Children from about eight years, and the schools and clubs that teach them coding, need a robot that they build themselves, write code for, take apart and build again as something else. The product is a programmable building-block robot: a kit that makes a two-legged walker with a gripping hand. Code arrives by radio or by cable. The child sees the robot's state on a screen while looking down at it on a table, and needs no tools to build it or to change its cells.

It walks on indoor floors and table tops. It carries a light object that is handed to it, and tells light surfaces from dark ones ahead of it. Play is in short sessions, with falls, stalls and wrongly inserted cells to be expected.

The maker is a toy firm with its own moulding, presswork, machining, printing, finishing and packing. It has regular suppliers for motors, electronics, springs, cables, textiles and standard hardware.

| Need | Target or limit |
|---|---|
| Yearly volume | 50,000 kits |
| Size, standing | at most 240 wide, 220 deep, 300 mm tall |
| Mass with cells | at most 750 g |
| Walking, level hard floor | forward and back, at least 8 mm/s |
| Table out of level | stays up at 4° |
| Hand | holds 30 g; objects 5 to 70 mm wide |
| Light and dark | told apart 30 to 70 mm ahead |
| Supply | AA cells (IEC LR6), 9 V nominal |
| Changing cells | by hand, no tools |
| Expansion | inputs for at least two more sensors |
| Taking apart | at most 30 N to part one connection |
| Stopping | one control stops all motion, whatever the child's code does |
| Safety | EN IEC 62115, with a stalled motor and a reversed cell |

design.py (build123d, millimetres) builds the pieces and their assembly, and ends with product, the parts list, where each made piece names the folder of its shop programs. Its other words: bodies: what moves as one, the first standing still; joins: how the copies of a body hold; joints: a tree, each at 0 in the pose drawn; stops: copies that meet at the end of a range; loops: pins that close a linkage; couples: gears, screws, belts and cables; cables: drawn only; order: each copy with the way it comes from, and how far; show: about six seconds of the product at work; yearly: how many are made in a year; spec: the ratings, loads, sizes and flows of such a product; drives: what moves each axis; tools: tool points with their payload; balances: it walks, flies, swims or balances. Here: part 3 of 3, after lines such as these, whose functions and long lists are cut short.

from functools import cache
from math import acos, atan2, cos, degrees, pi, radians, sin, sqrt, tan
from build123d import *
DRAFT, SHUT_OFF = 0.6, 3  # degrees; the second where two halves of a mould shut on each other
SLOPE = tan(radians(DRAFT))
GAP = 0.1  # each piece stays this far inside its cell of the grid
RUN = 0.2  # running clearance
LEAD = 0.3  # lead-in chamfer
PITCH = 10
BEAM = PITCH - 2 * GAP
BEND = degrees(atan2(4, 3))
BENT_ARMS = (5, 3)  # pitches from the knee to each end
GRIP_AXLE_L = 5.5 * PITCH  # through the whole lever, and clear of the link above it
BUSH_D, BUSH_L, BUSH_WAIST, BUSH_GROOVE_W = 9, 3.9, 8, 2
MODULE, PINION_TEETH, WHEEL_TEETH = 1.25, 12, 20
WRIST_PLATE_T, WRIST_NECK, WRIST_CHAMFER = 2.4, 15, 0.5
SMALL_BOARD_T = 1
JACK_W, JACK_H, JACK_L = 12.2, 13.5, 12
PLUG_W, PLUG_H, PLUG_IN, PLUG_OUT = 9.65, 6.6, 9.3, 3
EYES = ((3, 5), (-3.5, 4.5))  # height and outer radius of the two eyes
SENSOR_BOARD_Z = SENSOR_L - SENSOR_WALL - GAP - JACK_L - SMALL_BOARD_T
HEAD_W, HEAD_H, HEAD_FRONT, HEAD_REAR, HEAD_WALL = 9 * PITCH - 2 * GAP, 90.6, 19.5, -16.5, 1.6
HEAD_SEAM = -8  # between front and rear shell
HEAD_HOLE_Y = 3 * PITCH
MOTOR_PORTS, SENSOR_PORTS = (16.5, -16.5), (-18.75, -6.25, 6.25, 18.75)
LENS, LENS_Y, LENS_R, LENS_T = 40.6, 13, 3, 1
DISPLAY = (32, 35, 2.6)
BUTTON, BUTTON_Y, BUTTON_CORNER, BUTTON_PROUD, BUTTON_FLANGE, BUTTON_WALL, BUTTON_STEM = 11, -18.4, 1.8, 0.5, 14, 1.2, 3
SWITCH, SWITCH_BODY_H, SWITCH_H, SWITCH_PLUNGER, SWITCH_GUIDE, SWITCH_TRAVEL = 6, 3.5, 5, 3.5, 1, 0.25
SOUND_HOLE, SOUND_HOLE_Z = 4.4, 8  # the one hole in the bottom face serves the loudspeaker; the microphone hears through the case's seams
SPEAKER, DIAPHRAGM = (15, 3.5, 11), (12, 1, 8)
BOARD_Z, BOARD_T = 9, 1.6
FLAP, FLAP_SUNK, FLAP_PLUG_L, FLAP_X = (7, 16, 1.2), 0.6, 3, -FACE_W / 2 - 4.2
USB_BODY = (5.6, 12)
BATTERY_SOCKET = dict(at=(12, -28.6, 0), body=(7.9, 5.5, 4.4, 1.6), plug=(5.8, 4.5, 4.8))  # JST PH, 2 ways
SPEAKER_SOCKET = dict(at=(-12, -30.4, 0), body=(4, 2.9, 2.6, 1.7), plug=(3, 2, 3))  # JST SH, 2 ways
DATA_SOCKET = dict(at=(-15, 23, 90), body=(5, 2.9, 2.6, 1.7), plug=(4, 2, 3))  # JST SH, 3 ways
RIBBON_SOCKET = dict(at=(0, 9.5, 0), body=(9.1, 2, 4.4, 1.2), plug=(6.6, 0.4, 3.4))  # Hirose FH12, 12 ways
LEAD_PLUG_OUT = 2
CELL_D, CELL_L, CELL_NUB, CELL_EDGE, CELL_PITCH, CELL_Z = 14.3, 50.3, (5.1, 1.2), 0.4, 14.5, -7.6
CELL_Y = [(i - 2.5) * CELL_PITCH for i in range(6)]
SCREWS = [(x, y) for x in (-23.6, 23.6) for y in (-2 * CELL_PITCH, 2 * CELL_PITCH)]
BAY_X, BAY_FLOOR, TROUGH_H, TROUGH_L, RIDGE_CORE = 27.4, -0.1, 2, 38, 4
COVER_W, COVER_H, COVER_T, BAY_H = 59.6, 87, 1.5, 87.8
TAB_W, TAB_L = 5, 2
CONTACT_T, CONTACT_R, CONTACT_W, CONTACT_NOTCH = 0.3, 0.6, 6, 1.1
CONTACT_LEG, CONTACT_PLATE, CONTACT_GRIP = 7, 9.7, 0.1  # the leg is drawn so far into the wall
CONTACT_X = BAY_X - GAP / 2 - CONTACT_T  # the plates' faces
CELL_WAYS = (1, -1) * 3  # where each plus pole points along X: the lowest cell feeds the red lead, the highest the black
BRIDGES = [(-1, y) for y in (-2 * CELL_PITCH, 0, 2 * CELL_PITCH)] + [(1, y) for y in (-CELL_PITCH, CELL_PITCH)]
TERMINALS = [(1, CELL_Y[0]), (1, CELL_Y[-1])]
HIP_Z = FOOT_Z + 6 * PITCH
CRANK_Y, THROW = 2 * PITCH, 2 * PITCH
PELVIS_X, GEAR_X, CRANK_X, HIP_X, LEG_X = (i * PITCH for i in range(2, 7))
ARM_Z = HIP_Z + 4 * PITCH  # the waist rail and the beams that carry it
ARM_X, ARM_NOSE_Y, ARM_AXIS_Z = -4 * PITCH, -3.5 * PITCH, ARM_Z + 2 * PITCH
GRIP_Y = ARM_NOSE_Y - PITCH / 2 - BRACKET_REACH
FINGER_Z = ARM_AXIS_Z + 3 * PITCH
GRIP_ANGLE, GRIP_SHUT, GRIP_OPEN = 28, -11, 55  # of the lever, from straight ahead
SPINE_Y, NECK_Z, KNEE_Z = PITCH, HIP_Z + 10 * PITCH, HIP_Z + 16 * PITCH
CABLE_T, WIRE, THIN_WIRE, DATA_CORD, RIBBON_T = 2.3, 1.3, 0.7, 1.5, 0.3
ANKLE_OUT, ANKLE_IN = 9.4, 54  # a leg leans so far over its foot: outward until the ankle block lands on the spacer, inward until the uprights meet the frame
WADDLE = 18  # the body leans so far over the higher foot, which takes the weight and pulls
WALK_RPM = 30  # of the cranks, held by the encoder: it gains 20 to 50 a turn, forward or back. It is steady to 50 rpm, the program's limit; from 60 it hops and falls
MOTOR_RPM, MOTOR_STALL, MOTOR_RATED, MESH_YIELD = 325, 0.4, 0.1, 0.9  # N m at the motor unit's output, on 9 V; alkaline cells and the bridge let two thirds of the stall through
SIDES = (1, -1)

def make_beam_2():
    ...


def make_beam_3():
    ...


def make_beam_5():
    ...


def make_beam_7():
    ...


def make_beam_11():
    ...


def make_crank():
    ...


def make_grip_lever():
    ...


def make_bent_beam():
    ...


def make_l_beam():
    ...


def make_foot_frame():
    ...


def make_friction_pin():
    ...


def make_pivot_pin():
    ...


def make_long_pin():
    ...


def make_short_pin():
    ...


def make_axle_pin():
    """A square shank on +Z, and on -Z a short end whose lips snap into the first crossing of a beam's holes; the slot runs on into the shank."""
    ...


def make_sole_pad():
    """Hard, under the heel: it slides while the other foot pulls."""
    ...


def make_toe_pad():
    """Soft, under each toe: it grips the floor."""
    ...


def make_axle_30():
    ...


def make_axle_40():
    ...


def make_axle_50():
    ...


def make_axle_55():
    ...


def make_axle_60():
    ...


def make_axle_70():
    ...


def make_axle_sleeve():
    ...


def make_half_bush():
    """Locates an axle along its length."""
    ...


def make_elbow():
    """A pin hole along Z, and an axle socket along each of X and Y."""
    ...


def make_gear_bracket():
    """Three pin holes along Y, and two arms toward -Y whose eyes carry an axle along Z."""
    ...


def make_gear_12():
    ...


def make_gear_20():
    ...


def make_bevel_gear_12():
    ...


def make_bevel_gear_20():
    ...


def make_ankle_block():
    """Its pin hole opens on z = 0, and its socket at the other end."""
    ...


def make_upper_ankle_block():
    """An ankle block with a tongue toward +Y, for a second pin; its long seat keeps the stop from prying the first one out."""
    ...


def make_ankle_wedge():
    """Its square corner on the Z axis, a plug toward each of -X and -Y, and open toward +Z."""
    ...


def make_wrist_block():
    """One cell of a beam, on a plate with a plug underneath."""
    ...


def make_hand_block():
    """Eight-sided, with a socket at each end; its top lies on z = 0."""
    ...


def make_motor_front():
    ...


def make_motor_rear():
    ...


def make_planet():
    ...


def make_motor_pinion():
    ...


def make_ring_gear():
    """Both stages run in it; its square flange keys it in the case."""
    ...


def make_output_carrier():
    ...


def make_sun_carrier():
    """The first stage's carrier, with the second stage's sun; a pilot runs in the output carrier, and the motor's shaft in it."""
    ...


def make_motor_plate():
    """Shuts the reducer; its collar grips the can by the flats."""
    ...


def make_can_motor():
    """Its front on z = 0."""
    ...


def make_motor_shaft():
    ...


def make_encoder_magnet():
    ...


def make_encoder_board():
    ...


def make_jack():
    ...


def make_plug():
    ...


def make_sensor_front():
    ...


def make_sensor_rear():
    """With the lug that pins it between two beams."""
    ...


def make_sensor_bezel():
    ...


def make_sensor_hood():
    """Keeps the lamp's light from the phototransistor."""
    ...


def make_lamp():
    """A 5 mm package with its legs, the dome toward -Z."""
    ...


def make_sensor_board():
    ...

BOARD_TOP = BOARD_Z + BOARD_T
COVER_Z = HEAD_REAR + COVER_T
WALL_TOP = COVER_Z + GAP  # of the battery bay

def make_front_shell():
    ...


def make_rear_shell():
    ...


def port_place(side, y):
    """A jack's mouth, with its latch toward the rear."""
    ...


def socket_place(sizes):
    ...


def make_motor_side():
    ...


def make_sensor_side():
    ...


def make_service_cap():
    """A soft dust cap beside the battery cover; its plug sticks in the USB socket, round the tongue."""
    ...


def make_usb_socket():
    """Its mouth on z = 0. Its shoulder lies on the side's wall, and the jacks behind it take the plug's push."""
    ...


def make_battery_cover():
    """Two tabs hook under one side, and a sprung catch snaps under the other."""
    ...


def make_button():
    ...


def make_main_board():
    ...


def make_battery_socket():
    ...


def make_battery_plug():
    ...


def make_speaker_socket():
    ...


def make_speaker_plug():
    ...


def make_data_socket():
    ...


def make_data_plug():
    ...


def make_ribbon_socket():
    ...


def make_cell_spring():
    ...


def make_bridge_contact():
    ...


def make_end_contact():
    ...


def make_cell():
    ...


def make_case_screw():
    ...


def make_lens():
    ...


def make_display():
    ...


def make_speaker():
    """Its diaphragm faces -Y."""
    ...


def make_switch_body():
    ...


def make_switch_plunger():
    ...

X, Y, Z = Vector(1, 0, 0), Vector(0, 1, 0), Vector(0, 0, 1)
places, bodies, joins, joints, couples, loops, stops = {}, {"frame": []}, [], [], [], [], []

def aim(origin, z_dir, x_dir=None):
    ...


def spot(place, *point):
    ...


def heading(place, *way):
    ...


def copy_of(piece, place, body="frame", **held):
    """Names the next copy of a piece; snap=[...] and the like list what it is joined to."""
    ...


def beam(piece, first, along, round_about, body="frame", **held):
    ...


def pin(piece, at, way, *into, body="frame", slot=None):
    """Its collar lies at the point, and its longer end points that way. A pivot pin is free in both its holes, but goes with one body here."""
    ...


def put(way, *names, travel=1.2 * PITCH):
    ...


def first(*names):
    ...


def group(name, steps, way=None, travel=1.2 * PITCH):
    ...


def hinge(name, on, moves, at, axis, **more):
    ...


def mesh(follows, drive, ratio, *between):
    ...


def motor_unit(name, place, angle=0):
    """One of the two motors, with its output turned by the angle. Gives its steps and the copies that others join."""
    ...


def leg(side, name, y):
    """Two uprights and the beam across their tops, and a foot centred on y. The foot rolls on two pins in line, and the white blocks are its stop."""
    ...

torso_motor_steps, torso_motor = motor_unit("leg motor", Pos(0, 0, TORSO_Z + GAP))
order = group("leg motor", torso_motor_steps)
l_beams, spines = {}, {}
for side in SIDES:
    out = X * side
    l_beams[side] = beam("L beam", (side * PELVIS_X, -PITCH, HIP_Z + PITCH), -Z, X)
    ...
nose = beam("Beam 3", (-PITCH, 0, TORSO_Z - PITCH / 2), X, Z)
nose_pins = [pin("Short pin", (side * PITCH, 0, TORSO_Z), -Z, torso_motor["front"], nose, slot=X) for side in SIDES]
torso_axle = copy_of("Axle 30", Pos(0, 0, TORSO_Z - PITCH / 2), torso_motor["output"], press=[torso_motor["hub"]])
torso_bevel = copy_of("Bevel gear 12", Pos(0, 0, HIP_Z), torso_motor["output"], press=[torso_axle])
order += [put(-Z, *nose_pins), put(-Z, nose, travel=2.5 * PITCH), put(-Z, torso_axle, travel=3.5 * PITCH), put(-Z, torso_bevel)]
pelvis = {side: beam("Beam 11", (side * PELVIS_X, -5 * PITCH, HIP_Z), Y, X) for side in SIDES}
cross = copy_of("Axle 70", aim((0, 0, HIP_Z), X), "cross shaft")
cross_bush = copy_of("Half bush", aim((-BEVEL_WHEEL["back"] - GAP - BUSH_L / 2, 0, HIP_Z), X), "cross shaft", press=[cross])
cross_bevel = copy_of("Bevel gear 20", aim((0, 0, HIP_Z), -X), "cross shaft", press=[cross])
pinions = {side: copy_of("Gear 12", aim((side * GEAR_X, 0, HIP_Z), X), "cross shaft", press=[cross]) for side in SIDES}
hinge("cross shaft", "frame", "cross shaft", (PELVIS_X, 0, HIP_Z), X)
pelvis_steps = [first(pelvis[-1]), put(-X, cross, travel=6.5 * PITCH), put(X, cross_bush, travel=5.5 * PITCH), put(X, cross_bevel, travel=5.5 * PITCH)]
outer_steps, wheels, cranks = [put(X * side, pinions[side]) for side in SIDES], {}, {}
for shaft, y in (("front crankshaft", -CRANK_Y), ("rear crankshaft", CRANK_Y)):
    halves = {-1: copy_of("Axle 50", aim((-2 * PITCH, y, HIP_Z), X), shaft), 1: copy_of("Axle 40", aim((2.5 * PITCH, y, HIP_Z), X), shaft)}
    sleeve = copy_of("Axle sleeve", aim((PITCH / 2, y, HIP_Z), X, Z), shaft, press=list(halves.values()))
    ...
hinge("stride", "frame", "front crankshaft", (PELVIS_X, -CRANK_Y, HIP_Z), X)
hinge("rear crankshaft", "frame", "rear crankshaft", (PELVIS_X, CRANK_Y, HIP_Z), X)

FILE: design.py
mesh("cross shaft", "stride", -WHEEL_TEETH / PINION_TEETH, pinions[1], wheels["front crankshaft", 1])
mesh("rear crankshaft", "cross shaft", -PINION_TEETH / WHEEL_TEETH, wheels["rear crankshaft", 1], pinions[1])
mesh(torso_motor["output"], "cross shaft", WHEEL_TEETH / PINION_TEETH, torso_bevel, cross_bevel)
waist_pins = [pin("Friction pin", (side * PELVIS_X, y, HIP_Z + PITCH / 2), Z, pelvis[side], l_beams[side]) for side in SIDES for y in (PITCH, 3 * PITCH)]
order += group("pelvis", [*pelvis_steps, put(X, pelvis[1], travel=3.2 * PITCH), put(Z, *waist_pins)], -Z, 2 * PITCH) + outer_steps
order += [put(X * side, crank) for (_, side), crank in cranks.items()]

# The legs: each rides on two parallel cranks
for side, name in ((1, "left leg"), (-1, "right leg")):
    crank_pin_y = -CRANK_Y - side * THROW
    front_pin, rear_pin = ((side * (CRANK_X + PITCH / 2), y, HIP_Z) for y in (crank_pin_y, crank_pin_y + 2 * CRANK_Y))
    hinge(name, "front crankshaft", name, front_pin, X)
    leg_steps, top = leg(side, name, crank_pin_y)
    crank_pins = [pin("Pivot pin", front_pin, X * side, cranks["front crankshaft", side], top, body="front crankshaft"),
                  pin("Pivot pin", rear_pin, X * side, cranks["rear crankshaft", side], top, body="rear crankshaft")]
    loops.append({"between": [name, "rear crankshaft"], "at": rear_pin, "axis": X})
    order += [put(X * side, *crank_pins), *leg_steps]

# The right arm: the gripper motor on a beam, a bevel pair, and a lever that swings both fingers through two links
shelf = beam("Beam 7", (ARM_X + PITCH, -4 * PITCH, ARM_Z), Y, X)
shelf_pins = [pin("Friction pin", (-2.5 * PITCH, y, ARM_Z), -X, holder, shelf) for y, holder in ((-PITCH, l_beams[-1]), (SPINE_Y, spines[-1]))]
grip_motor_angle = -GRIP_ANGLE * WHEEL_TEETH / PINION_TEETH
arm_place = aim((ARM_X, ARM_NOSE_Y + GAP, ARM_AXIS_Z), Y, Z)
arm_motor_steps, arm_motor = motor_unit("grip motor", arm_place, grip_motor_angle)
seat_pins = [pin("Short pin", (ARM_X + PITCH, y, ARM_Z + PITCH / 2), -Z, arm_motor[half], shelf, slot=X) for y, half in ((-3 * PITCH, "front"), (2 * PITCH, "rear"))]
bracket = copy_of("Gear bracket", Pos(ARM_X, ARM_NOSE_Y - PITCH / 2, ARM_AXIS_Z))
bracket_pins = [pin("Bracket pin", (ARM_X, ARM_NOSE_Y, ARM_AXIS_Z + side * PITCH), -Y, arm_motor["front"], bracket, slot=Z) for side in SIDES]
arm_axle = copy_of("Axle 30", arm_place * Pos(0, 0, -PITCH / 2 - GAP) * Rot(0, 0, grip_motor_angle), arm_motor["output"], press=[arm_motor["hub"]])
arm_bevel = copy_of("Bevel gear 12", aim((ARM_X, GRIP_Y, ARM_AXIS_Z), Y, Z) * Rot(0, 0, grip_motor_angle), arm_motor["output"], press=[arm_axle])
grip_place = Pos(ARM_X, GRIP_Y, ARM_AXIS_Z) * Rot(0, 0, GRIP_ANGLE)
grip_axle = copy_of("Grip axle", grip_place * Pos(0, 0, FINGER_Z - ARM_AXIS_Z + (PITCH - GRIP_AXLE_L) / 2), "grip axle")
grip_bevel = copy_of("Bevel gear 20", grip_place, "grip axle", press=[grip_axle])
grip_bush = copy_of("Half bush", grip_place * Pos(0, 0, 1.5 * PITCH + BUSH_L / 2), "grip axle", press=[grip_axle])
lever = beam("Grip lever", spot(grip_place, 0, PITCH, FINGER_Z - ARM_AXIS_Z), heading(grip_place, 0, -1, 0), Z, "grip axle", press=[grip_axle])
hinge("grip", "frame", "grip axle", (ARM_X, GRIP_Y, ARM_AXIS_Z + 1.3 * PITCH), Z, range=[GRIP_SHUT - GRIP_ANGLE, GRIP_OPEN - GRIP_ANGLE])
mesh(arm_motor["output"], "grip", -WHEEL_TEETH / PINION_TEETH, arm_bevel, grip_bevel)
arm_steps = [*group("grip motor", arm_motor_steps), put(-Y, *bracket_pins), put(-Y, bracket), put(-Y, arm_axle, travel=4.5 * PITCH), put(-Y, arm_bevel, travel=2.5 * PITCH),
             put(-Y, grip_bevel, travel=2.5 * PITCH), put(-Z, grip_axle, travel=GRIP_AXLE_L), put(Z, grip_bush, travel=2 * PITCH), put(Z, lever)]
fingers, finger_tips = [], []
for side, name in ((1, "left"), (-1, "right")):
    pivot, lever_end = Vector(ARM_X + side * PITCH, -4 * PITCH, FINGER_Z), spot(grip_place, 0, -side * PITCH, FINGER_Z - ARM_AXIS_Z)
    half = (lever_end - pivot) / 2  # finger and link both span two pitches
    knuckle = pivot + half + Z.cross(half).normalized() * side * sqrt((2 * PITCH) ** 2 - half.length**2)
    along = (knuckle - pivot).normalized()
    base = beam("Knuckle beam", pivot - Z * PITCH, Y, Z)
    base_pins = [pin("Short pin", pivot + Y * row * PITCH - Z * 1.5 * PITCH, Z, arm_motor["front"], base, slot=X) for row in (1, 2)]
    place = aim(pivot + along * BENT_ARMS[0] * PITCH, Z * -side, along)
    fingers.append(copy_of("Finger", place, name + " finger"))
    finger_tips.append(spot(place * Rot(0, 0, BEND), BENT_ARMS[1] * PITCH, 0, 0))
    link = beam("Link beam", lever_end + Z * PITCH, (knuckle - lever_end).normalized(), Z, name + " link")
    finger_pin = pin("Pivot pin", pivot - Z * PITCH / 2, Z, base, fingers[-1])
    link_pins = [pin("Pivot pin", lever_end + Z * PITCH / 2, Z, lever, link, body="grip axle"), pin("Pivot pin", knuckle + Z * PITCH / 2, Z, fingers[-1], link, body=name + " finger")]
    hinge(name + " finger", "frame", name + " finger", pivot, Z)
    hinge(name + " link", "grip axle", name + " link", lever_end + Z * PITCH, Z)
    loops.append({"between": [name + " link", name + " finger"], "at": knuckle + Z * PITCH, "axis": Z})
    arm_steps += [put(Z, *names) for names in (base_pins, [base], [finger_pin], [fingers[-1]], link_pins, [link])]
order += [put(-X, *shelf_pins), put(-X, shelf), *group("right arm", [*arm_steps, put(-Z, *seat_pins)], Z)]

# The greyscale sensor
sensor_place = aim((5 * PITCH, -5.5 * PITCH + GAP, ARM_Z + 3.5 * PITCH), Y, -X)
sensor_front = copy_of("Sensor front", sensor_place)
sensor_rear = copy_of("Sensor rear", sensor_place, snap=[sensor_front])
bezel = copy_of("Sensor bezel", sensor_place, press=[sensor_front])
hood = copy_of("Sensor hood", sensor_place, press=[bezel])
sensor_board = copy_of("Sensor board", sensor_place * Pos(0, 0, SENSOR_BOARD_Z))
lamps = [copy_of(piece, sensor_place * Pos(0, y, 0), solder=[sensor_board]) for piece, (y, _) in zip(("Sensor lamp", "Phototransistor"), EYES)]
sensor_port = sensor_place * Pos(0, 0, SENSOR_BOARD_Z + SMALL_BOARD_T + JACK_L)
sensor_jack = copy_of("Upright jack", sensor_port, solder=[sensor_board])
sensor_steps = [first(sensor_front), put(Y, bezel, travel=3 * PITCH), put(Y, hood, travel=3 * PITCH),
                *group("sensor optics", [first(sensor_board), put(Y, sensor_jack), put(-Y, *lamps)], Y, 3 * PITCH), put(Y, sensor_rear, travel=3 * PITCH)]

# The left arm: a stack of beams with the sensor on top and the hand below
shoulder = beam("Beam 3", (3 * PITCH, -PITCH, ARM_Z + PITCH), Y, X)
low, forearm, high = (beam(piece, (4 * PITCH, -4 * PITCH, ARM_Z + row * PITCH), Y, X) for row, piece in enumerate(("Beam 3", "Beam 7", "Beam 3")))
outer = beam("Beam 3", (6 * PITCH, -4 * PITCH, ARM_Z + 2 * PITCH), Y, X)
shoulder_pins = [pin("Long pin", (2.5 * PITCH, y, ARM_Z + PITCH), X, holder, shoulder, forearm, slot=Y) for y, holder in ((-PITCH, l_beams[1]), (SPINE_Y, spines[1]))]
high_pins = [pin("Friction pin", (4 * PITCH, y, ARM_Z + 1.5 * PITCH), Z, forearm, high) for y in (-4 * PITCH, -2 * PITCH)]
low_pin = pin("Friction pin", (4 * PITCH, -3 * PITCH, ARM_Z + PITCH / 2), Z, forearm, low)
sensor_pin = pin("Long pin", (4.5 * PITCH, -3 * PITCH, ARM_Z + 2 * PITCH), X, high, sensor_rear, outer)
wrist_place = aim((6 * PITCH, -4 * PITCH, ARM_Z + PITCH), Z)
wrist = copy_of("Wrist block", wrist_place)
hand = copy_of("Hand block", wrist_place * Pos(0, 0, -BEAM / 2 - WRIST_PLATE_T), press=[wrist])
wrist_pin = pin("Friction pin", spot(wrist_place, 0, 0, PITCH / 2), Z, outer, wrist)
left_arm_steps = [first(forearm), put(Z, *high_pins), put(Z, high), put(-Z, low_pin), put(-Z, low), put(X, sensor_pin), *group("sensor", sensor_steps, X, 2.2 * PITCH)]
hand_steps = [first(outer), put(-Z, wrist_pin), put(-Z, wrist), put(-Z, hand)]
order += [put(X, *shoulder_pins), put(X, shoulder, travel=2.2 * PITCH), *group("left arm", left_arm_steps, X), *group("left hand", hand_steps, X)]

# The waist rail ties the two arms together
rail = copy_of("Rail axle", aim((PITCH / 2, -6 * PITCH, ARM_Z), X))
rail_steps = [first(rail)]
for x, angle, way, holder in ((ARM_X + PITCH, 0, -X, shelf), (4 * PITCH, 90, X, low)):
    elbow = copy_of("Elbow", Pos(x, -6 * PITCH, ARM_Z) * Rot(0, 0, angle), press=[rail])
    rail_steps += [put(way, elbow), put(Y, copy_of("Axle pin", aim((x, -4.5 * PITCH, ARM_Z), -Y), press=[elbow], snap=[holder]))]
order += group("waist rail", rail_steps, -Y)

# The controller leans back, held on the short arms of two bent beams
head_up, head_face = Vector(0, cos(radians(BEND)), sin(radians(BEND))), Vector(0, -sin(radians(BEND)), cos(radians(BEND)))
head = aim(Vector(0, SPINE_Y, KNEE_Z) + head_face * PITCH - head_up * HEAD_HOLE_Y, head_face, X)
front_shell, rear_shell = copy_of("Front shell", head), copy_of("Rear shell", head)
head_sides = {1: copy_of("Motor port side", head), -1: copy_of("Sensor port side", head)}
lens = copy_of("Touch lens", head * Pos(0, LENS_Y, HEAD_FRONT - LENS_T), glue=[front_shell])
display = copy_of("Display", head * Pos(0, LENS_Y, HEAD_FRONT - LENS_T), glue=[lens])
speaker_place = head * Pos(0, HEAD_WALL - HEAD_H / 2 + (SOUND_HOLE_Z - HEAD_SEAM) * SLOPE, SOUND_HOLE_Z) * Rot(-DRAFT, 0, 0)
speaker = copy_of("Speaker", speaker_place, glue=[front_shell])
main_board = copy_of("Main board", head * Pos(0, 0, BOARD_Z))
switch = copy_of("Switch body", head * Pos(0, BUTTON_Y, BOARD_TOP), solder=[main_board])
# The button lies loose on the plunger, whose dome returns both; they move as one body here
plunger, button = copy_of("Switch plunger", head * Pos(0, BUTTON_Y, BOARD_TOP), "button"), copy_of("Button", head, "button")
joints.append({"name": "button", "type": "slide", "on": "frame", "moves": "button", "at": spot(head, 0, BUTTON_Y, HEAD_FRONT), "axis": -head_face,
               "range": [0, SWITCH_TRAVEL], "holds_by": [plunger, switch]})
stops.append({"joint": "button", "at": SWITCH_TRAVEL, "between": [plunger, switch]})
head_ports = {(side, y): head * port_place(side, y) for side, ports in ((1, MOTOR_PORTS), (-1, SENSOR_PORTS)) for y in ports}
head_jacks = {key: copy_of("Side jack", place, solder=[main_board]) for key, place in head_ports.items()}
clip_place = lambda side, y: head * aim((side * BAY_X, y, WALL_TOP + CONTACT_NOTCH), Z, X * -side)
contact_steps = []
for piece, spots in (("Bridge contact", BRIDGES), ("End contact", TERMINALS)):
    for side, middle in spots:
        clip = copy_of(piece, clip_place(side, middle), clamp=[rear_shell])
        coils = [copy_of("Cell spring", head * aim((side * CONTACT_X, y, CELL_Z), X * way), solder=[clip])
                 for y, way in zip(CELL_Y, CELL_WAYS) if way == -side and abs(y - middle) < CELL_PITCH]
        contact_steps += group(clip + " with spring", [first(clip), put(X * -side, *coils)], -head_face) if coils else [put(-head_face, clip)]
screws = [copy_of("Case screw", head * aim((x, y, BAY_FLOOR), -Z)) for x, y in SCREWS]
cells = [copy_of("Cell", head * aim((way * (CONTACT_X - CELL_L), y, CELL_Z), X * way)) for y, way in zip(CELL_Y, CELL_WAYS)]
cover = copy_of("Battery cover", head, snap=[head_sides[1]])
usb_place = head * Pos(FLAP_X, 0, HEAD_REAR + FLAP_SUNK)
usb = copy_of("USB socket", usb_place, press=[head_sides[-1]])
cap = copy_of("Service cap", usb_place, "service cap")
joints.append({"name": "service cap", "type": "slide", "on": "frame", "moves": "service cap", "at": usb_place.position, "axis": -head_face,
               "range": [0, FLAP_PLUG_L + 1], "loose": True, "holds_by": [cap, usb]})
socket_steps, plug_steps = [], []
for name, sizes in (("Data", DATA_SOCKET), ("Speaker", SPEAKER_SOCKET), ("Battery", BATTERY_SOCKET), ("Ribbon", RIBBON_SOCKET)):
    place = head * socket_place(sizes)
    lead_holder = copy_of(name + " socket", place, solder=[main_board])
    socket_steps.append(put(-head_face, lead_holder))
    if sizes is not RIBBON_SOCKET:
        plug_steps.append({"put": [copy_of(name + " plug", place, press=[lead_holder])], "path": [heading(place, 0, -sizes["plug"][2] - LEAD, 0), -head_face * 3 * PITCH]})
# To change cells or reach the USB socket, peel the left bent beam off from its lower end, at most 26 N, and slide the controller off: the neck stands behind it.
board_steps = [first(main_board), put(head_face, switch, plunger), *(put(-head_face, jack) for jack in head_jacks.values()), *socket_steps,
               put(X, head_sides[1], travel=2 * PITCH),
               *group("side with USB", [first(head_sides[-1]), {"put": [usb], "path": [head_face * HEAD_WALL, X * PITCH]}], -X, 2 * PITCH)]
# The display's ribbon is threaded through the board's slot as the board goes in; then it and the three plugs are put in their sockets from the open rear
head_steps = [first(front_shell), put(head_face, lens), *(put(-head_face, copy, travel=3.5 * PITCH) for copy in (display, button, speaker)),
              *group("board and sides", board_steps, -head_face, 4 * PITCH), *plug_steps,
              *group("battery bay", [first(rear_shell), *contact_steps], -head_face, 3 * PITCH),
              put(-head_face, *screws, travel=3.5 * PITCH), *(put(-head_face, cell, travel=2 * PITCH) for cell in cells), put(-head_face, cap),
              {"put": [cover], "path": [X * 3 - head_face * 1.5, -head_face * 2 * PITCH], "turn": {"at": spot(head, -COVER_W / 2 - TAB_L, 0, COVER_Z), "axis": head_up, "angle": 12}}]
for side in reversed(SIDES):
    out = X * side
    spacer = beam("Beam 3", (side * 3 * PITCH, SPINE_Y, NECK_Z), Z, X)
    post = beam("Beam 5", (side * 4 * PITCH, SPINE_Y, NECK_Z), Z, X)
    bent = beam("Bent beam", (side * 5 * PITCH, SPINE_Y, KNEE_Z), Z, X)
    neck_pins = [pin("Long pin", (side * 2.5 * PITCH, SPINE_Y, NECK_Z + row * PITCH), out, spines[side], spacer, post, slot=Y) for row in (0, 2)]
    # Only one pin holds the left bent beam to its post, so that a child can peel it off
    post_pins = [pin("Long pin", (side * 4.5 * PITCH, SPINE_Y, NECK_Z + PITCH), -out, post, spacer, bent, slot=Y)] if side < 0 else []
    post_pins += [pin("Friction pin", (side * 4.5 * PITCH, SPINE_Y, NECK_Z + row * PITCH), out, post, bent, slot=Y) for row in ((3, 4) if side < 0 else (3,))]
    head_pins = [pin("Friction pin", spot(head, side * 4.5 * PITCH, HEAD_HOLE_Y, z), out, head_sides[side], bent) for z in (0, PITCH)]
    head_steps.append(put(out, *head_pins))
    order += [put(out, *neck_pins), put(out, spacer, travel=2.2 * PITCH), put(out, post), put(out, *post_pins, travel=2.2 * PITCH)]
    if side > 0:
        order += [{"group": "controller", "steps": head_steps}, {"put": ["@controller"], "path": [out * 1.2 * PITCH, head_face * 4 * PITCH]}]
    order.append(put(out, bent))


def flat_cable(start, end, *way):
    """Each point of the way is (where, heading, across)."""
    for (place, jack) in (start, end):
        order.append(put(heading(place, 0, 0, 1), copy_of("Plug", place, snap=[jack]), travel=1.3 * PITCH))
    ends = [(spot(place, 0, -GAP, PLUG_OUT), heading(place, 0, 0, sign), heading(place, 1, 0, 0)) for (place, _), sign in ((start, 1), (end, -1))]
    points, across = [], ends[0][2]
    for where, direction, side in (ends[0], *way, ends[1]):
        direction = Vector(direction).normalized()
        side = (Vector(side) - direction * Vector(side).dot(direction)).normalized()
        across = side if side.dot(across) > 0 else -side
        points.append((Vector(where), direction, across))
    return [{"d": CABLE_T, "finish": "black plastic", "through": [["frame", where + side * k * CABLE_T, direction] for where, direction, side in points]} for k in (-1, 0, 1)]


def lead(finish, d, *way):
    """A wire inside the controller."""
    return {"d": d, "finish": finish, "through": [["frame", spot(head, *where), heading(head, *direction)] for where, direction in way]}


def into_plug(sizes, across=0):
    """Where a wire enters the plug in this socket, and its heading."""
    (_, height, front, _), place = sizes["body"], socket_place(sizes)
    return spot(place, -across, -front - LEAD_PLUG_OUT, height / 2), heading(place, 0, 1, 0)


def battery_lead(terminal, pole, finish):
    """From an end contact's leg over the back of the bay, about 100 long: the rear shell is held aside while the plug goes in."""
    y, x, over, bow = terminal[1] + pole * CONTACT_W / 3, BAY_X + HEAD_WALL + CONTACT_T + WIRE / 2, BAY_FLOOR + HEAD_WALL + WIRE / 2 + RUN, 3 * WIRE
    end, way_in = into_plug(BATTERY_SOCKET, pole)
    inward, lane = Y * pole, end.X + pole * (2 * bow - LEAD)
    slack = [((x, -5 * bow, over), Y), ((BAY_X, 0, over), Y), (((BAY_X + lane) / 2, bow, over), -X)] if pole > 0 else [((BAY_X, 4.5 * bow, over), -Y), (((BAY_X + lane) / 2, 3 * bow, over), -X)]
    return lead(finish, WIRE, ((x, y, WALL_TOP + CONTACT_NOTCH + CONTACT_LEG - 1), Z), ((x, y, over - bow), Z), (Vector(x, y, over) + inward * bow, inward), *slack,
                ((lane, 0, over), -Y), ((lane, end.Y, over), -Y), (((lane + end.X) / 2, end.Y - bow, (over + end.Z) / 2), Vector(-pole, 0, 0.5)), (end, way_in))


def speaker_lead(side):
    """From the loudspeaker's end, in a loop along the bottom wall."""
    end, way_in = into_plug(SPEAKER_SOCKET, side / 2)
    y, z, far, bow = HEAD_WALL + SPEAKER[1] / 2 - HEAD_H / 2, end.Z + side / 2, end.X - PITCH, 3 * THIN_WIRE
    return lead("white plastic", THIN_WIRE, ((-SPEAKER[0] / 2, y, z), -X), ((far, y, z), -X), ((far - bow, y + bow, z), Y), ((far, y + 2 * bow, z), X),
                ((end.X - bow, y + 2 * bow, z), X), (end, way_in))


def ribbon(x):
    edge, fold, top = LENS_Y - DISPLAY[1] / 2, LENS_Y - 1, HEAD_FRONT - LENS_T - DISPLAY[2] + 0.5
    bow, mouth_z = 3.5 * RIBBON_T, BOARD_Z - RIBBON_SOCKET["body"][1] / 2
    way = [(edge, top, -Y), (edge - bow, top - bow, -Z), (edge, top - 2 * bow, Y), (fold, top - 2 * bow, Y), (fold + bow, top - 3 * bow, -Z), (fold, top - 4 * bow, -Y),
           (bow, top - 4 * bow, -Y), (0, top - 5 * bow, -Z), (0, mouth_z + bow, -Z), (bow, mouth_z, Y), (RIBBON_SOCKET["at"][1] - 1, mouth_z, Y)]
    return lead("#c87820 plastic", RIBBON_T, *(((x, y, z), direction) for y, z, direction in way))


port = lambda side, y: (head_ports[side, y], head_jacks[side, y])

# 9 V rail: six LR6 cells, by the red and black leads, through a 2 A resettable fuse, a Si2319CDS against a reversed pack, and a second one as the main switch.
# The button works that switch through an LTC2954, without the program: held 3 s it switches on, held 5 s off. While it is down it also holds both bridges asleep.
# 3.3 V rail: an AP63203 step-down converter, 0.5 A in use, for the ESP32-S3 module, display, microphone, amplifier, encoders and sensor.
# Port A, first flat cable: a DRV8848 bridge, a resettable fuse that holds 0.5 A and trips at 1 A, and two encoder inputs, to the leg motor. Port B, second flat cable: the same, to the grip motor.
# Port 1, third flat cable: 3.3 V, lamp output and analogue input, to the greyscale sensor. Ports 2 to 4 are free.
# The white leads: a PAM8302 amplifier to the loudspeaker. The ribbon: display and touch glass. The grey cord: the USB socket's data pair and ground, to the module.
cables = [
    *flat_cable(port(1, MOTOR_PORTS[0]), (torso_motor["port"], torso_motor["jack"]),
                ((55, -4, 216), (0, 0.3, -1), (0, 1, 0.3)), ((44, -1, 201), (-1, 0, -0.6), (0, 0.4, 1)), ((18, -2, 191), (-1, 0, -0.3), (0, 0.6, 1)), ((3, -1, 182), (-0.6, 0.1, -1), (1, 1, 0))),
    *flat_cable(port(1, MOTOR_PORTS[1]), (arm_motor["port"], arm_motor["jack"]),
                ((60, -16, 194), (0.3, 1, -0.4), (0, 0.4, 1)), ((60, 10, 180), (-0.3, 1, -0.5), (0, 0.4, 1)), ((22, 30, 160), (-1, 0.5, -0.6), (0, 0, 1)), ((-28, 58, 131), (-1, 0, -0.2), (0, 0, 1))),
    *flat_cable(port(-1, SENSOR_PORTS[0]), (sensor_port, sensor_jack),
                ((-62, -20, 196), (-0.2, 1, -0.2), (0, 0.4, 1)), ((-58, 12, 180), (0.4, 1, -0.6), (0, 0.4, 1)), ((-20, 22, 156), (1, 0, -0.6), (0, 0, 1)),
                ((18, 20, 136), (1, -0.2, -0.1), (0, 0, 1)), ((44, 6, 138), (1, -1, 0.3), (0.5, 0.5, 1))),
    *(battery_lead(*lead) for lead in zip(TERMINALS, SIDES, ("red plastic", "black plastic"))),
    *(speaker_lead(side) for side in SIDES),
    *(ribbon(x) for x in (-2, 0, 2)),
    lead("grey plastic", DATA_CORD, ((FLAP_X, USB_BODY[1] / 2, HEAD_SEAM), Y), ((-33, 22, HEAD_SEAM), Y), ((-33, 27.5, -2), Z), ((-28, 25, 6), Vector(1, -0.6, 0.5)), into_plug(DATA_SOCKET)),
]


def copies(piece, make):
    shape = make()
    return [place * shape for place in places[piece]]


if __name__ == "__main__":
    assembly = Compound(children=[
        *copies("Beam 2", make_beam_2),  # Beam 2
        *copies("Beam 3", make_beam_3),  # Beam 3
        *copies("Link beam", make_beam_3),  # Link beam
        *copies("Knuckle beam", make_beam_3),  # Knuckle beam
        *copies("Beam 5", make_beam_5),  # Beam 5
        *copies("Beam 7", make_beam_7),  # Beam 7
        *copies("Beam 11", make_beam_11),  # Beam 11
        *copies("Crank", make_crank),  # Crank
        *copies("Grip lever", make_grip_lever),  # Grip lever
        *copies("Bent beam", make_bent_beam),  # Bent beam
        *copies("Finger", make_bent_beam),  # Finger
        *copies("L beam", make_l_beam),  # L beam
        *copies("Foot frame", make_foot_frame),  # Foot frame
        *copies("Friction pin", make_friction_pin),  # Friction pin
        *copies("Pivot pin", make_pivot_pin),  # Pivot pin
        *copies("Long pin", make_long_pin),  # Long pin
        *copies("Short pin", make_short_pin),  # Short pin
        *copies("Bracket pin", make_short_pin),  # Bracket pin
        *copies("Axle pin", make_axle_pin),  # Axle pin
        *copies("Sole pad", make_sole_pad),  # Sole pad
        *copies("Toe pad", make_toe_pad),  # Toe pad
        *copies("Axle 30", make_axle_30),  # Axle 30
        *copies("Axle 40", make_axle_40),  # Axle 40
        *copies("Axle 50", make_axle_50),  # Axle 50
        *copies("Grip axle", make_axle_55),  # Grip axle
        *copies("Rail axle", make_axle_60),  # Rail axle
        *copies("Axle 70", make_axle_70),  # Axle 70
        *copies("Axle sleeve", make_axle_sleeve),  # Axle sleeve
        *copies("Half bush", make_half_bush),  # Half bush
        *copies("Elbow", make_elbow),  # Elbow
        *copies("Gear bracket", make_gear_bracket),  # Gear bracket
        *copies("Gear 12", make_gear_12),  # Gear 12
        *copies("Gear 20", make_gear_20),  # Gear 20
        *copies("Bevel gear 12", make_bevel_gear_12),  # Bevel gear 12
        *copies("Bevel gear 20", make_bevel_gear_20),  # Bevel gear 20
        *copies("Ankle block", make_ankle_block),  # Ankle block
        *copies("Upper ankle block", make_upper_ankle_block),  # Upper ankle block
        *copies("Ankle wedge", make_ankle_wedge),  # Ankle wedge
        *copies("Wrist block", make_wrist_block),  # Wrist block
        *copies("Hand block", make_hand_block),  # Hand block
        *copies("Motor front", make_motor_front),  # Motor front
        *copies("Motor rear", make_motor_rear),  # Motor rear
        *copies("Ring gear", make_ring_gear),  # Ring gear
        *copies("Planet gear", make_planet),  # Planet gear
        *copies("Motor pinion", make_motor_pinion),  # Motor pinion
        *copies("Output carrier", make_output_carrier),  # Output carrier
        *copies("Sun carrier", make_sun_carrier),  # Sun carrier
        *copies("Motor plate", make_motor_plate),  # Motor plate
        *copies("Encoder board", make_encoder_board),  # Encoder board
        *copies("Sensor front", make_sensor_front),  # Sensor front
        *copies("Sensor rear", make_sensor_rear),  # Sensor rear
        *copies("Sensor bezel", make_sensor_bezel),  # Sensor bezel
        *copies("Sensor hood", make_sensor_hood),  # Sensor hood
        *copies("Sensor board", make_sensor_board),  # Sensor board
        *copies("Front shell", make_front_shell),  # Front shell
        *copies("Rear shell", make_rear_shell),  # Rear shell
        *copies("Motor port side", make_motor_side),  # Motor port side
        *copies("Sensor port side", make_sensor_side),  # Sensor port side
        *copies("Battery cover", make_battery_cover),  # Battery cover
        *copies("Service cap", make_service_cap),  # Service cap
        *copies("Button", make_button),  # Button
        *copies("Main board", make_main_board),  # Main board
        *copies("Bridge contact", make_bridge_contact),  # Bridge contact
        *copies("End contact", make_end_contact),  # End contact
        *copies("Cell spring", make_cell_spring),  # Cell spring
        *copies("Motor can", make_can_motor),  # Motor can
        *copies("Motor shaft", make_motor_shaft),  # Motor shaft
        *copies("Encoder magnet", make_encoder_magnet),  # Encoder magnet
        *copies("Upright jack", make_jack),  # Upright jack
        *copies("Side jack", make_jack),  # Side jack
        *copies("Plug", make_plug),  # Plug
        *copies("Sensor lamp", make_lamp),  # Sensor lamp
        *copies("Phototransistor", make_lamp),  # Phototransistor
        *copies("Touch lens", make_lens),  # Touch lens
        *copies("Display", make_display),  # Display
        *copies("Speaker", make_speaker),  # Speaker
        *copies("Switch body", make_switch_body),  # Switch body
        *copies("Switch plunger", make_switch_plunger),  # Switch plunger
        *copies("USB socket", make_usb_socket),  # USB socket
        *copies("Data socket", make_data_socket),  # Data socket
        *copies("Data plug", make_data_plug),  # Data plug
        *copies("Speaker socket", make_speaker_socket),  # Speaker socket
        *copies("Speaker plug", make_speaker_plug),  # Speaker plug
        *copies("Battery socket", make_battery_socket),  # Battery socket
        *copies("Battery plug", make_battery_plug),  # Battery plug
        *copies("Ribbon socket", make_ribbon_socket),  # Ribbon socket
        *copies("Cell", make_cell),  # Cell
        *copies("Case screw", make_case_screw),  # Case screw
    ])

ABS, POM, NYLON, FILLED, TPU, BRONZE, SPRING_STEEL, FR4 = "ABS", "acetal (POM)", "PA6", "PA6-GF30", "TPU", "phosphor bronze", "spring steel", "FR4"
WHITE, LIGHT, GREY, MID, BLACK = "#f4f4f4 plastic", "#d8d8da plastic", "#c2c3c4 plastic", "#a6a7a9 plastic", "#1c1c1e plastic"
RED, YELLOW, BLUE, LENS_BLUE, GREEN = "#c8141a plastic", "#dcc614 plastic", "#1c1f8c plastic", "#5a8cc8 plastic", "green plastic"
CAN_MOTOR = "brushed DC motor 180, 9 V, 8100 rpm, 0.02 N m at stall, D-cut shaft, with built-in thermal cut-out, and rear shaft for the encoder"
TACT_SWITCH = "tactile switch 6 x 6 x 5, surface mount, 1.6 N"
made = lambda folder, material, finish, **more: {"folder": folder, "material": material, "finish": finish, **more}


def drive(joint, motor, meshes):
    ratio, passed = (WHEEL_TEETH / PINION_TEETH) ** meshes, MESH_YIELD**meshes
    return {"joint": joint, "by": motor["by"], "rated": round(MOTOR_RATED * ratio * passed, 2), "peak": round(MOTOR_STALL * ratio * passed, 2), "speed": round(6 * MOTOR_RPM / ratio)}


product = {
    "name": "Walking building-block robot with gripper",
    "yearly": 50000,
    "pieces": {
        "Beam 2": made("beam_2", ABS, GREY),
        "Beam 3": made("beam_3", ABS, GREY),
        "Link beam": made("beam_3", ABS, BLACK),
        "Knuckle beam": made("beam_3", ABS, BLUE),
        "Beam 5": made("beam_5", ABS, BLACK),
        "Beam 7": made("beam_7", ABS, GREY),
        "Beam 11": made("beam_11", ABS, GREY),
        "Crank": made("crank", ABS, GREY),
        "Grip lever": made("grip_lever", ABS, YELLOW),
        "Bent beam": made("bent_beam", ABS, GREY),
        "Finger": made("bent_beam", ABS, BLACK),
        "L beam": made("l_beam", ABS, GREY),
        "Foot frame": made("foot_frame", ABS, GREY),
        "Friction pin": made("friction_pin", POM, BLACK),
        "Pivot pin": made("pivot_pin", POM, BLACK),
        "Long pin": made("long_pin", POM, BLUE),
        "Short pin": made("short_pin", POM, RED),
        "Bracket pin": made("short_pin", POM, BLACK),
        "Axle pin": made("axle_pin", POM, BLACK),
        "Sole pad": made("sole_pad", POM, RED),
        "Toe pad": made("toe_pad", TPU, RED),
        "Axle 30": made("axle_30", FILLED, BLACK),
        "Axle 40": made("axle_40", FILLED, BLACK),
        "Axle 50": made("axle_50", FILLED, BLACK),
        "Grip axle": made("axle_55", FILLED, LIGHT),
        "Rail axle": made("axle_60", FILLED, LIGHT),
        "Axle 70": made("axle_70", FILLED, BLACK),
        "Axle sleeve": made("axle_sleeve", ABS, BLACK),
        "Half bush": made("half_bush", POM, BLACK),
        "Elbow": made("elbow", ABS, BLACK),
        "Gear bracket": made("gear_bracket", ABS, BLACK),
        "Gear 12": made("gear_12", NYLON, BLACK),
        "Gear 20": made("gear_20", POM, BLACK),
        "Bevel gear 12": made("bevel_gear_12", NYLON, YELLOW),
        "Bevel gear 20": made("bevel_gear_20", POM, YELLOW),
        "Ankle block": made("ankle_block", ABS, WHITE),
        "Upper ankle block": made("upper_ankle_block", ABS, WHITE),
        "Ankle wedge": made("ankle_wedge", ABS, WHITE),
        "Wrist block": made("wrist_block", ABS, LIGHT),
        "Hand block": made("hand_block", ABS, LIGHT),
        "Motor front": made("motor_front", ABS, MID),
        "Motor rear": made("motor_rear", ABS, LIGHT),
        "Ring gear": made("ring_gear", NYLON, WHITE),
        "Planet gear": made("planet", POM, WHITE),
        "Motor pinion": made("motor_pinion", NYLON, WHITE),
        "Output carrier": made("output_carrier", NYLON, MID),
        "Sun carrier": made("sun_carrier", NYLON, WHITE),
        "Motor plate": made("motor_plate", POM, WHITE),
        "Encoder board": made("encoder_board", FR4, GREEN),
        "Sensor front": made("sensor_front", ABS, WHITE),
        "Sensor rear": made("sensor_rear", ABS, GREY),
        "Sensor bezel": made("sensor_bezel", ABS, RED),
        "Sensor hood": made("sensor_hood", ABS, BLACK),
        "Sensor board": made("sensor_board", FR4, GREEN),
        "Front shell": made("front_shell", ABS, WHITE),
        "Rear shell": made("rear_shell", ABS, WHITE),
        "Motor port side": made("motor_side", ABS, GREY),
        "Sensor port side": made("sensor_side", ABS, GREY),
        "Battery cover": made("battery_cover", ABS, WHITE),
        "Service cap": made("service_cap", TPU, WHITE),
        "Button": made("button", ABS, GREY),
        "Main board": made("main_board", FR4, GREEN),
        "Bridge contact": made("bridge_contact", BRONZE, "nickel", flexible=True),
        "End contact": made("end_contact", BRONZE, "nickel", flexible=True),
        "Cell spring": made("cell_spring", SPRING_STEEL, "nickel"),
        "Motor can": {"bought": CAN_MOTOR, "material": "steel", "finish": "zinc steel", "grams": 31},
        "Motor shaft": {"bought": CAN_MOTOR, "material": "steel", "finish": "steel", "grams": 1},
        "Encoder magnet": {"bought": "encoder ring magnet 10 x 2 x 1.5, bonded ferrite, 8 poles", "material": "ferrite", "finish": "dark grey plastic", "grams": 0.4},
        "Upright jack": {"bought": "modular jack 6P6C, top entry, surface mount, 2 A", "material": "PBT", "finish": BLACK, "grams": 1.7},
        "Side jack": {"bought": "modular jack 6P6C, side entry, surface mount, 2 A", "material": "PBT", "finish": GREY, "grams": 1.7},
        "Plug": {"bought": "modular plug 6P6C on flat cable, 2 A", "material": "PC", "finish": "clear", "grams": 1},
        "Sensor lamp": {"bought": "infrared LED 5 mm, 940 nm, 20 mA, blue-tinted lens, long legs", "material": "epoxy", "finish": LENS_BLUE, "grams": 0.3},
        "Phototransistor": {"bought": "phototransistor 5 mm, blue-tinted lens, long legs", "material": "epoxy", "finish": LENS_BLUE, "grams": 0.3},
        "Touch lens": {"bought": "capacitive touch glass 40.6 x 40.6 x 1, black border", "material": "glass", "finish": "#151515 plastic", "grams": 4},
        "Display": {"bought": "TFT display module 1.5 inch, 320 x 320, 3.3 V, with ribbon 50 long", "material": "glass", "finish": BLACK, "grams": 6},
        "Speaker": {"bought": "micro loudspeaker 15 x 11 x 3.5, 8 ohm, 0.7 W, with leads", "material": "steel", "finish": "zinc steel", "grams": 1.6},
        "Switch body": {"bought": TACT_SWITCH, "material": "PA6", "finish": BLACK, "grams": 0.25},
        "Switch plunger": {"bought": TACT_SWITCH, "material": "POM", "finish": GREY, "grams": 0.03},
        "USB socket": {"bought": "USB Type-C panel socket on a three-core lead, data only, 5k1 on both CC pins", "material": "PBT", "finish": BLACK, "grams": 1.5},
        "Data socket": {"bought": "JST SH socket SM03B-SRSS-TB, 3 ways, 1 A", "material": "PA6", "finish": WHITE, "grams": 0.06},
        "Data plug": {"bought": "JST SH plug SHR-03V-S, keyed, 1 A", "material": "PBT", "finish": WHITE, "grams": 0.04},
        "Speaker socket": {"bought": "JST SH socket SM02B-SRSS-TB, 2 ways, 1 A", "material": "PA6", "finish": WHITE, "grams": 0.05},
        "Speaker plug": {"bought": "JST SH plug SHR-02V-S, keyed, 1 A", "material": "PBT", "finish": WHITE, "grams": 0.03},
        "Battery socket": {"bought": "JST PH socket S2B-PH-SM4-TB, 2 ways, 2 A", "material": "PA6", "finish": WHITE, "grams": 0.3},
        "Battery plug": {"bought": "JST PH plug PHR-2, keyed, 2 A", "material": "PA6", "finish": WHITE, "grams": 0.15},
        "Ribbon socket": {"bought": "FPC socket Hirose FH12-12S-0.5SH, flip lock, 12 ways", "material": "PA6", "finish": LIGHT, "grams": 0.15},
        "Cell": {"bought": "CELL AA", "grams": 23},  # alkaline, IEC LR6
        "Case screw": {"bought": "TAPPING 2.2x16"},
    },
    "bodies": bodies,
    "joins": joins,
    "joints": joints,
    "loops": loops,
    "couples": couples,
    "stops": stops,
    "drives": [drive("stride", torso_motor, 2), drive("grip", arm_motor, 1)],
    "tools": [{"on": fingers[0], "at": finger_tips[0], "payload_kg": 0.03}],
    "balances": True,  # it walks; at rest it stands without power
    "cables": cables,
    "order": order,
    "show": [
        {"move": {"button": SWITCH_TRAVEL}, "seconds": 0.2},
        {"move": {"button": 0}, "seconds": 0.2},
        *({"move": {"stride": -90 * quarter, "left ankle": left, "right ankle": right}, "seconds": 15 / WALK_RPM, "steady": True}
          for quarter, (left, right) in enumerate([(ANKLE_OUT, -WADDLE), (0, 0), (-WADDLE, ANKLE_OUT), (0, 0)] * 2, 1)),
        {"move": {"grip": GRIP_OPEN - GRIP_ANGLE}, "seconds": 0.5},
        {"move": {"grip": GRIP_SHUT - GRIP_ANGLE}, "seconds": 0.8},
        {"move": {"grip": 0}, "seconds": 0.5},
    ],
    "spec": {"volts": 9, "grams": 640},
}
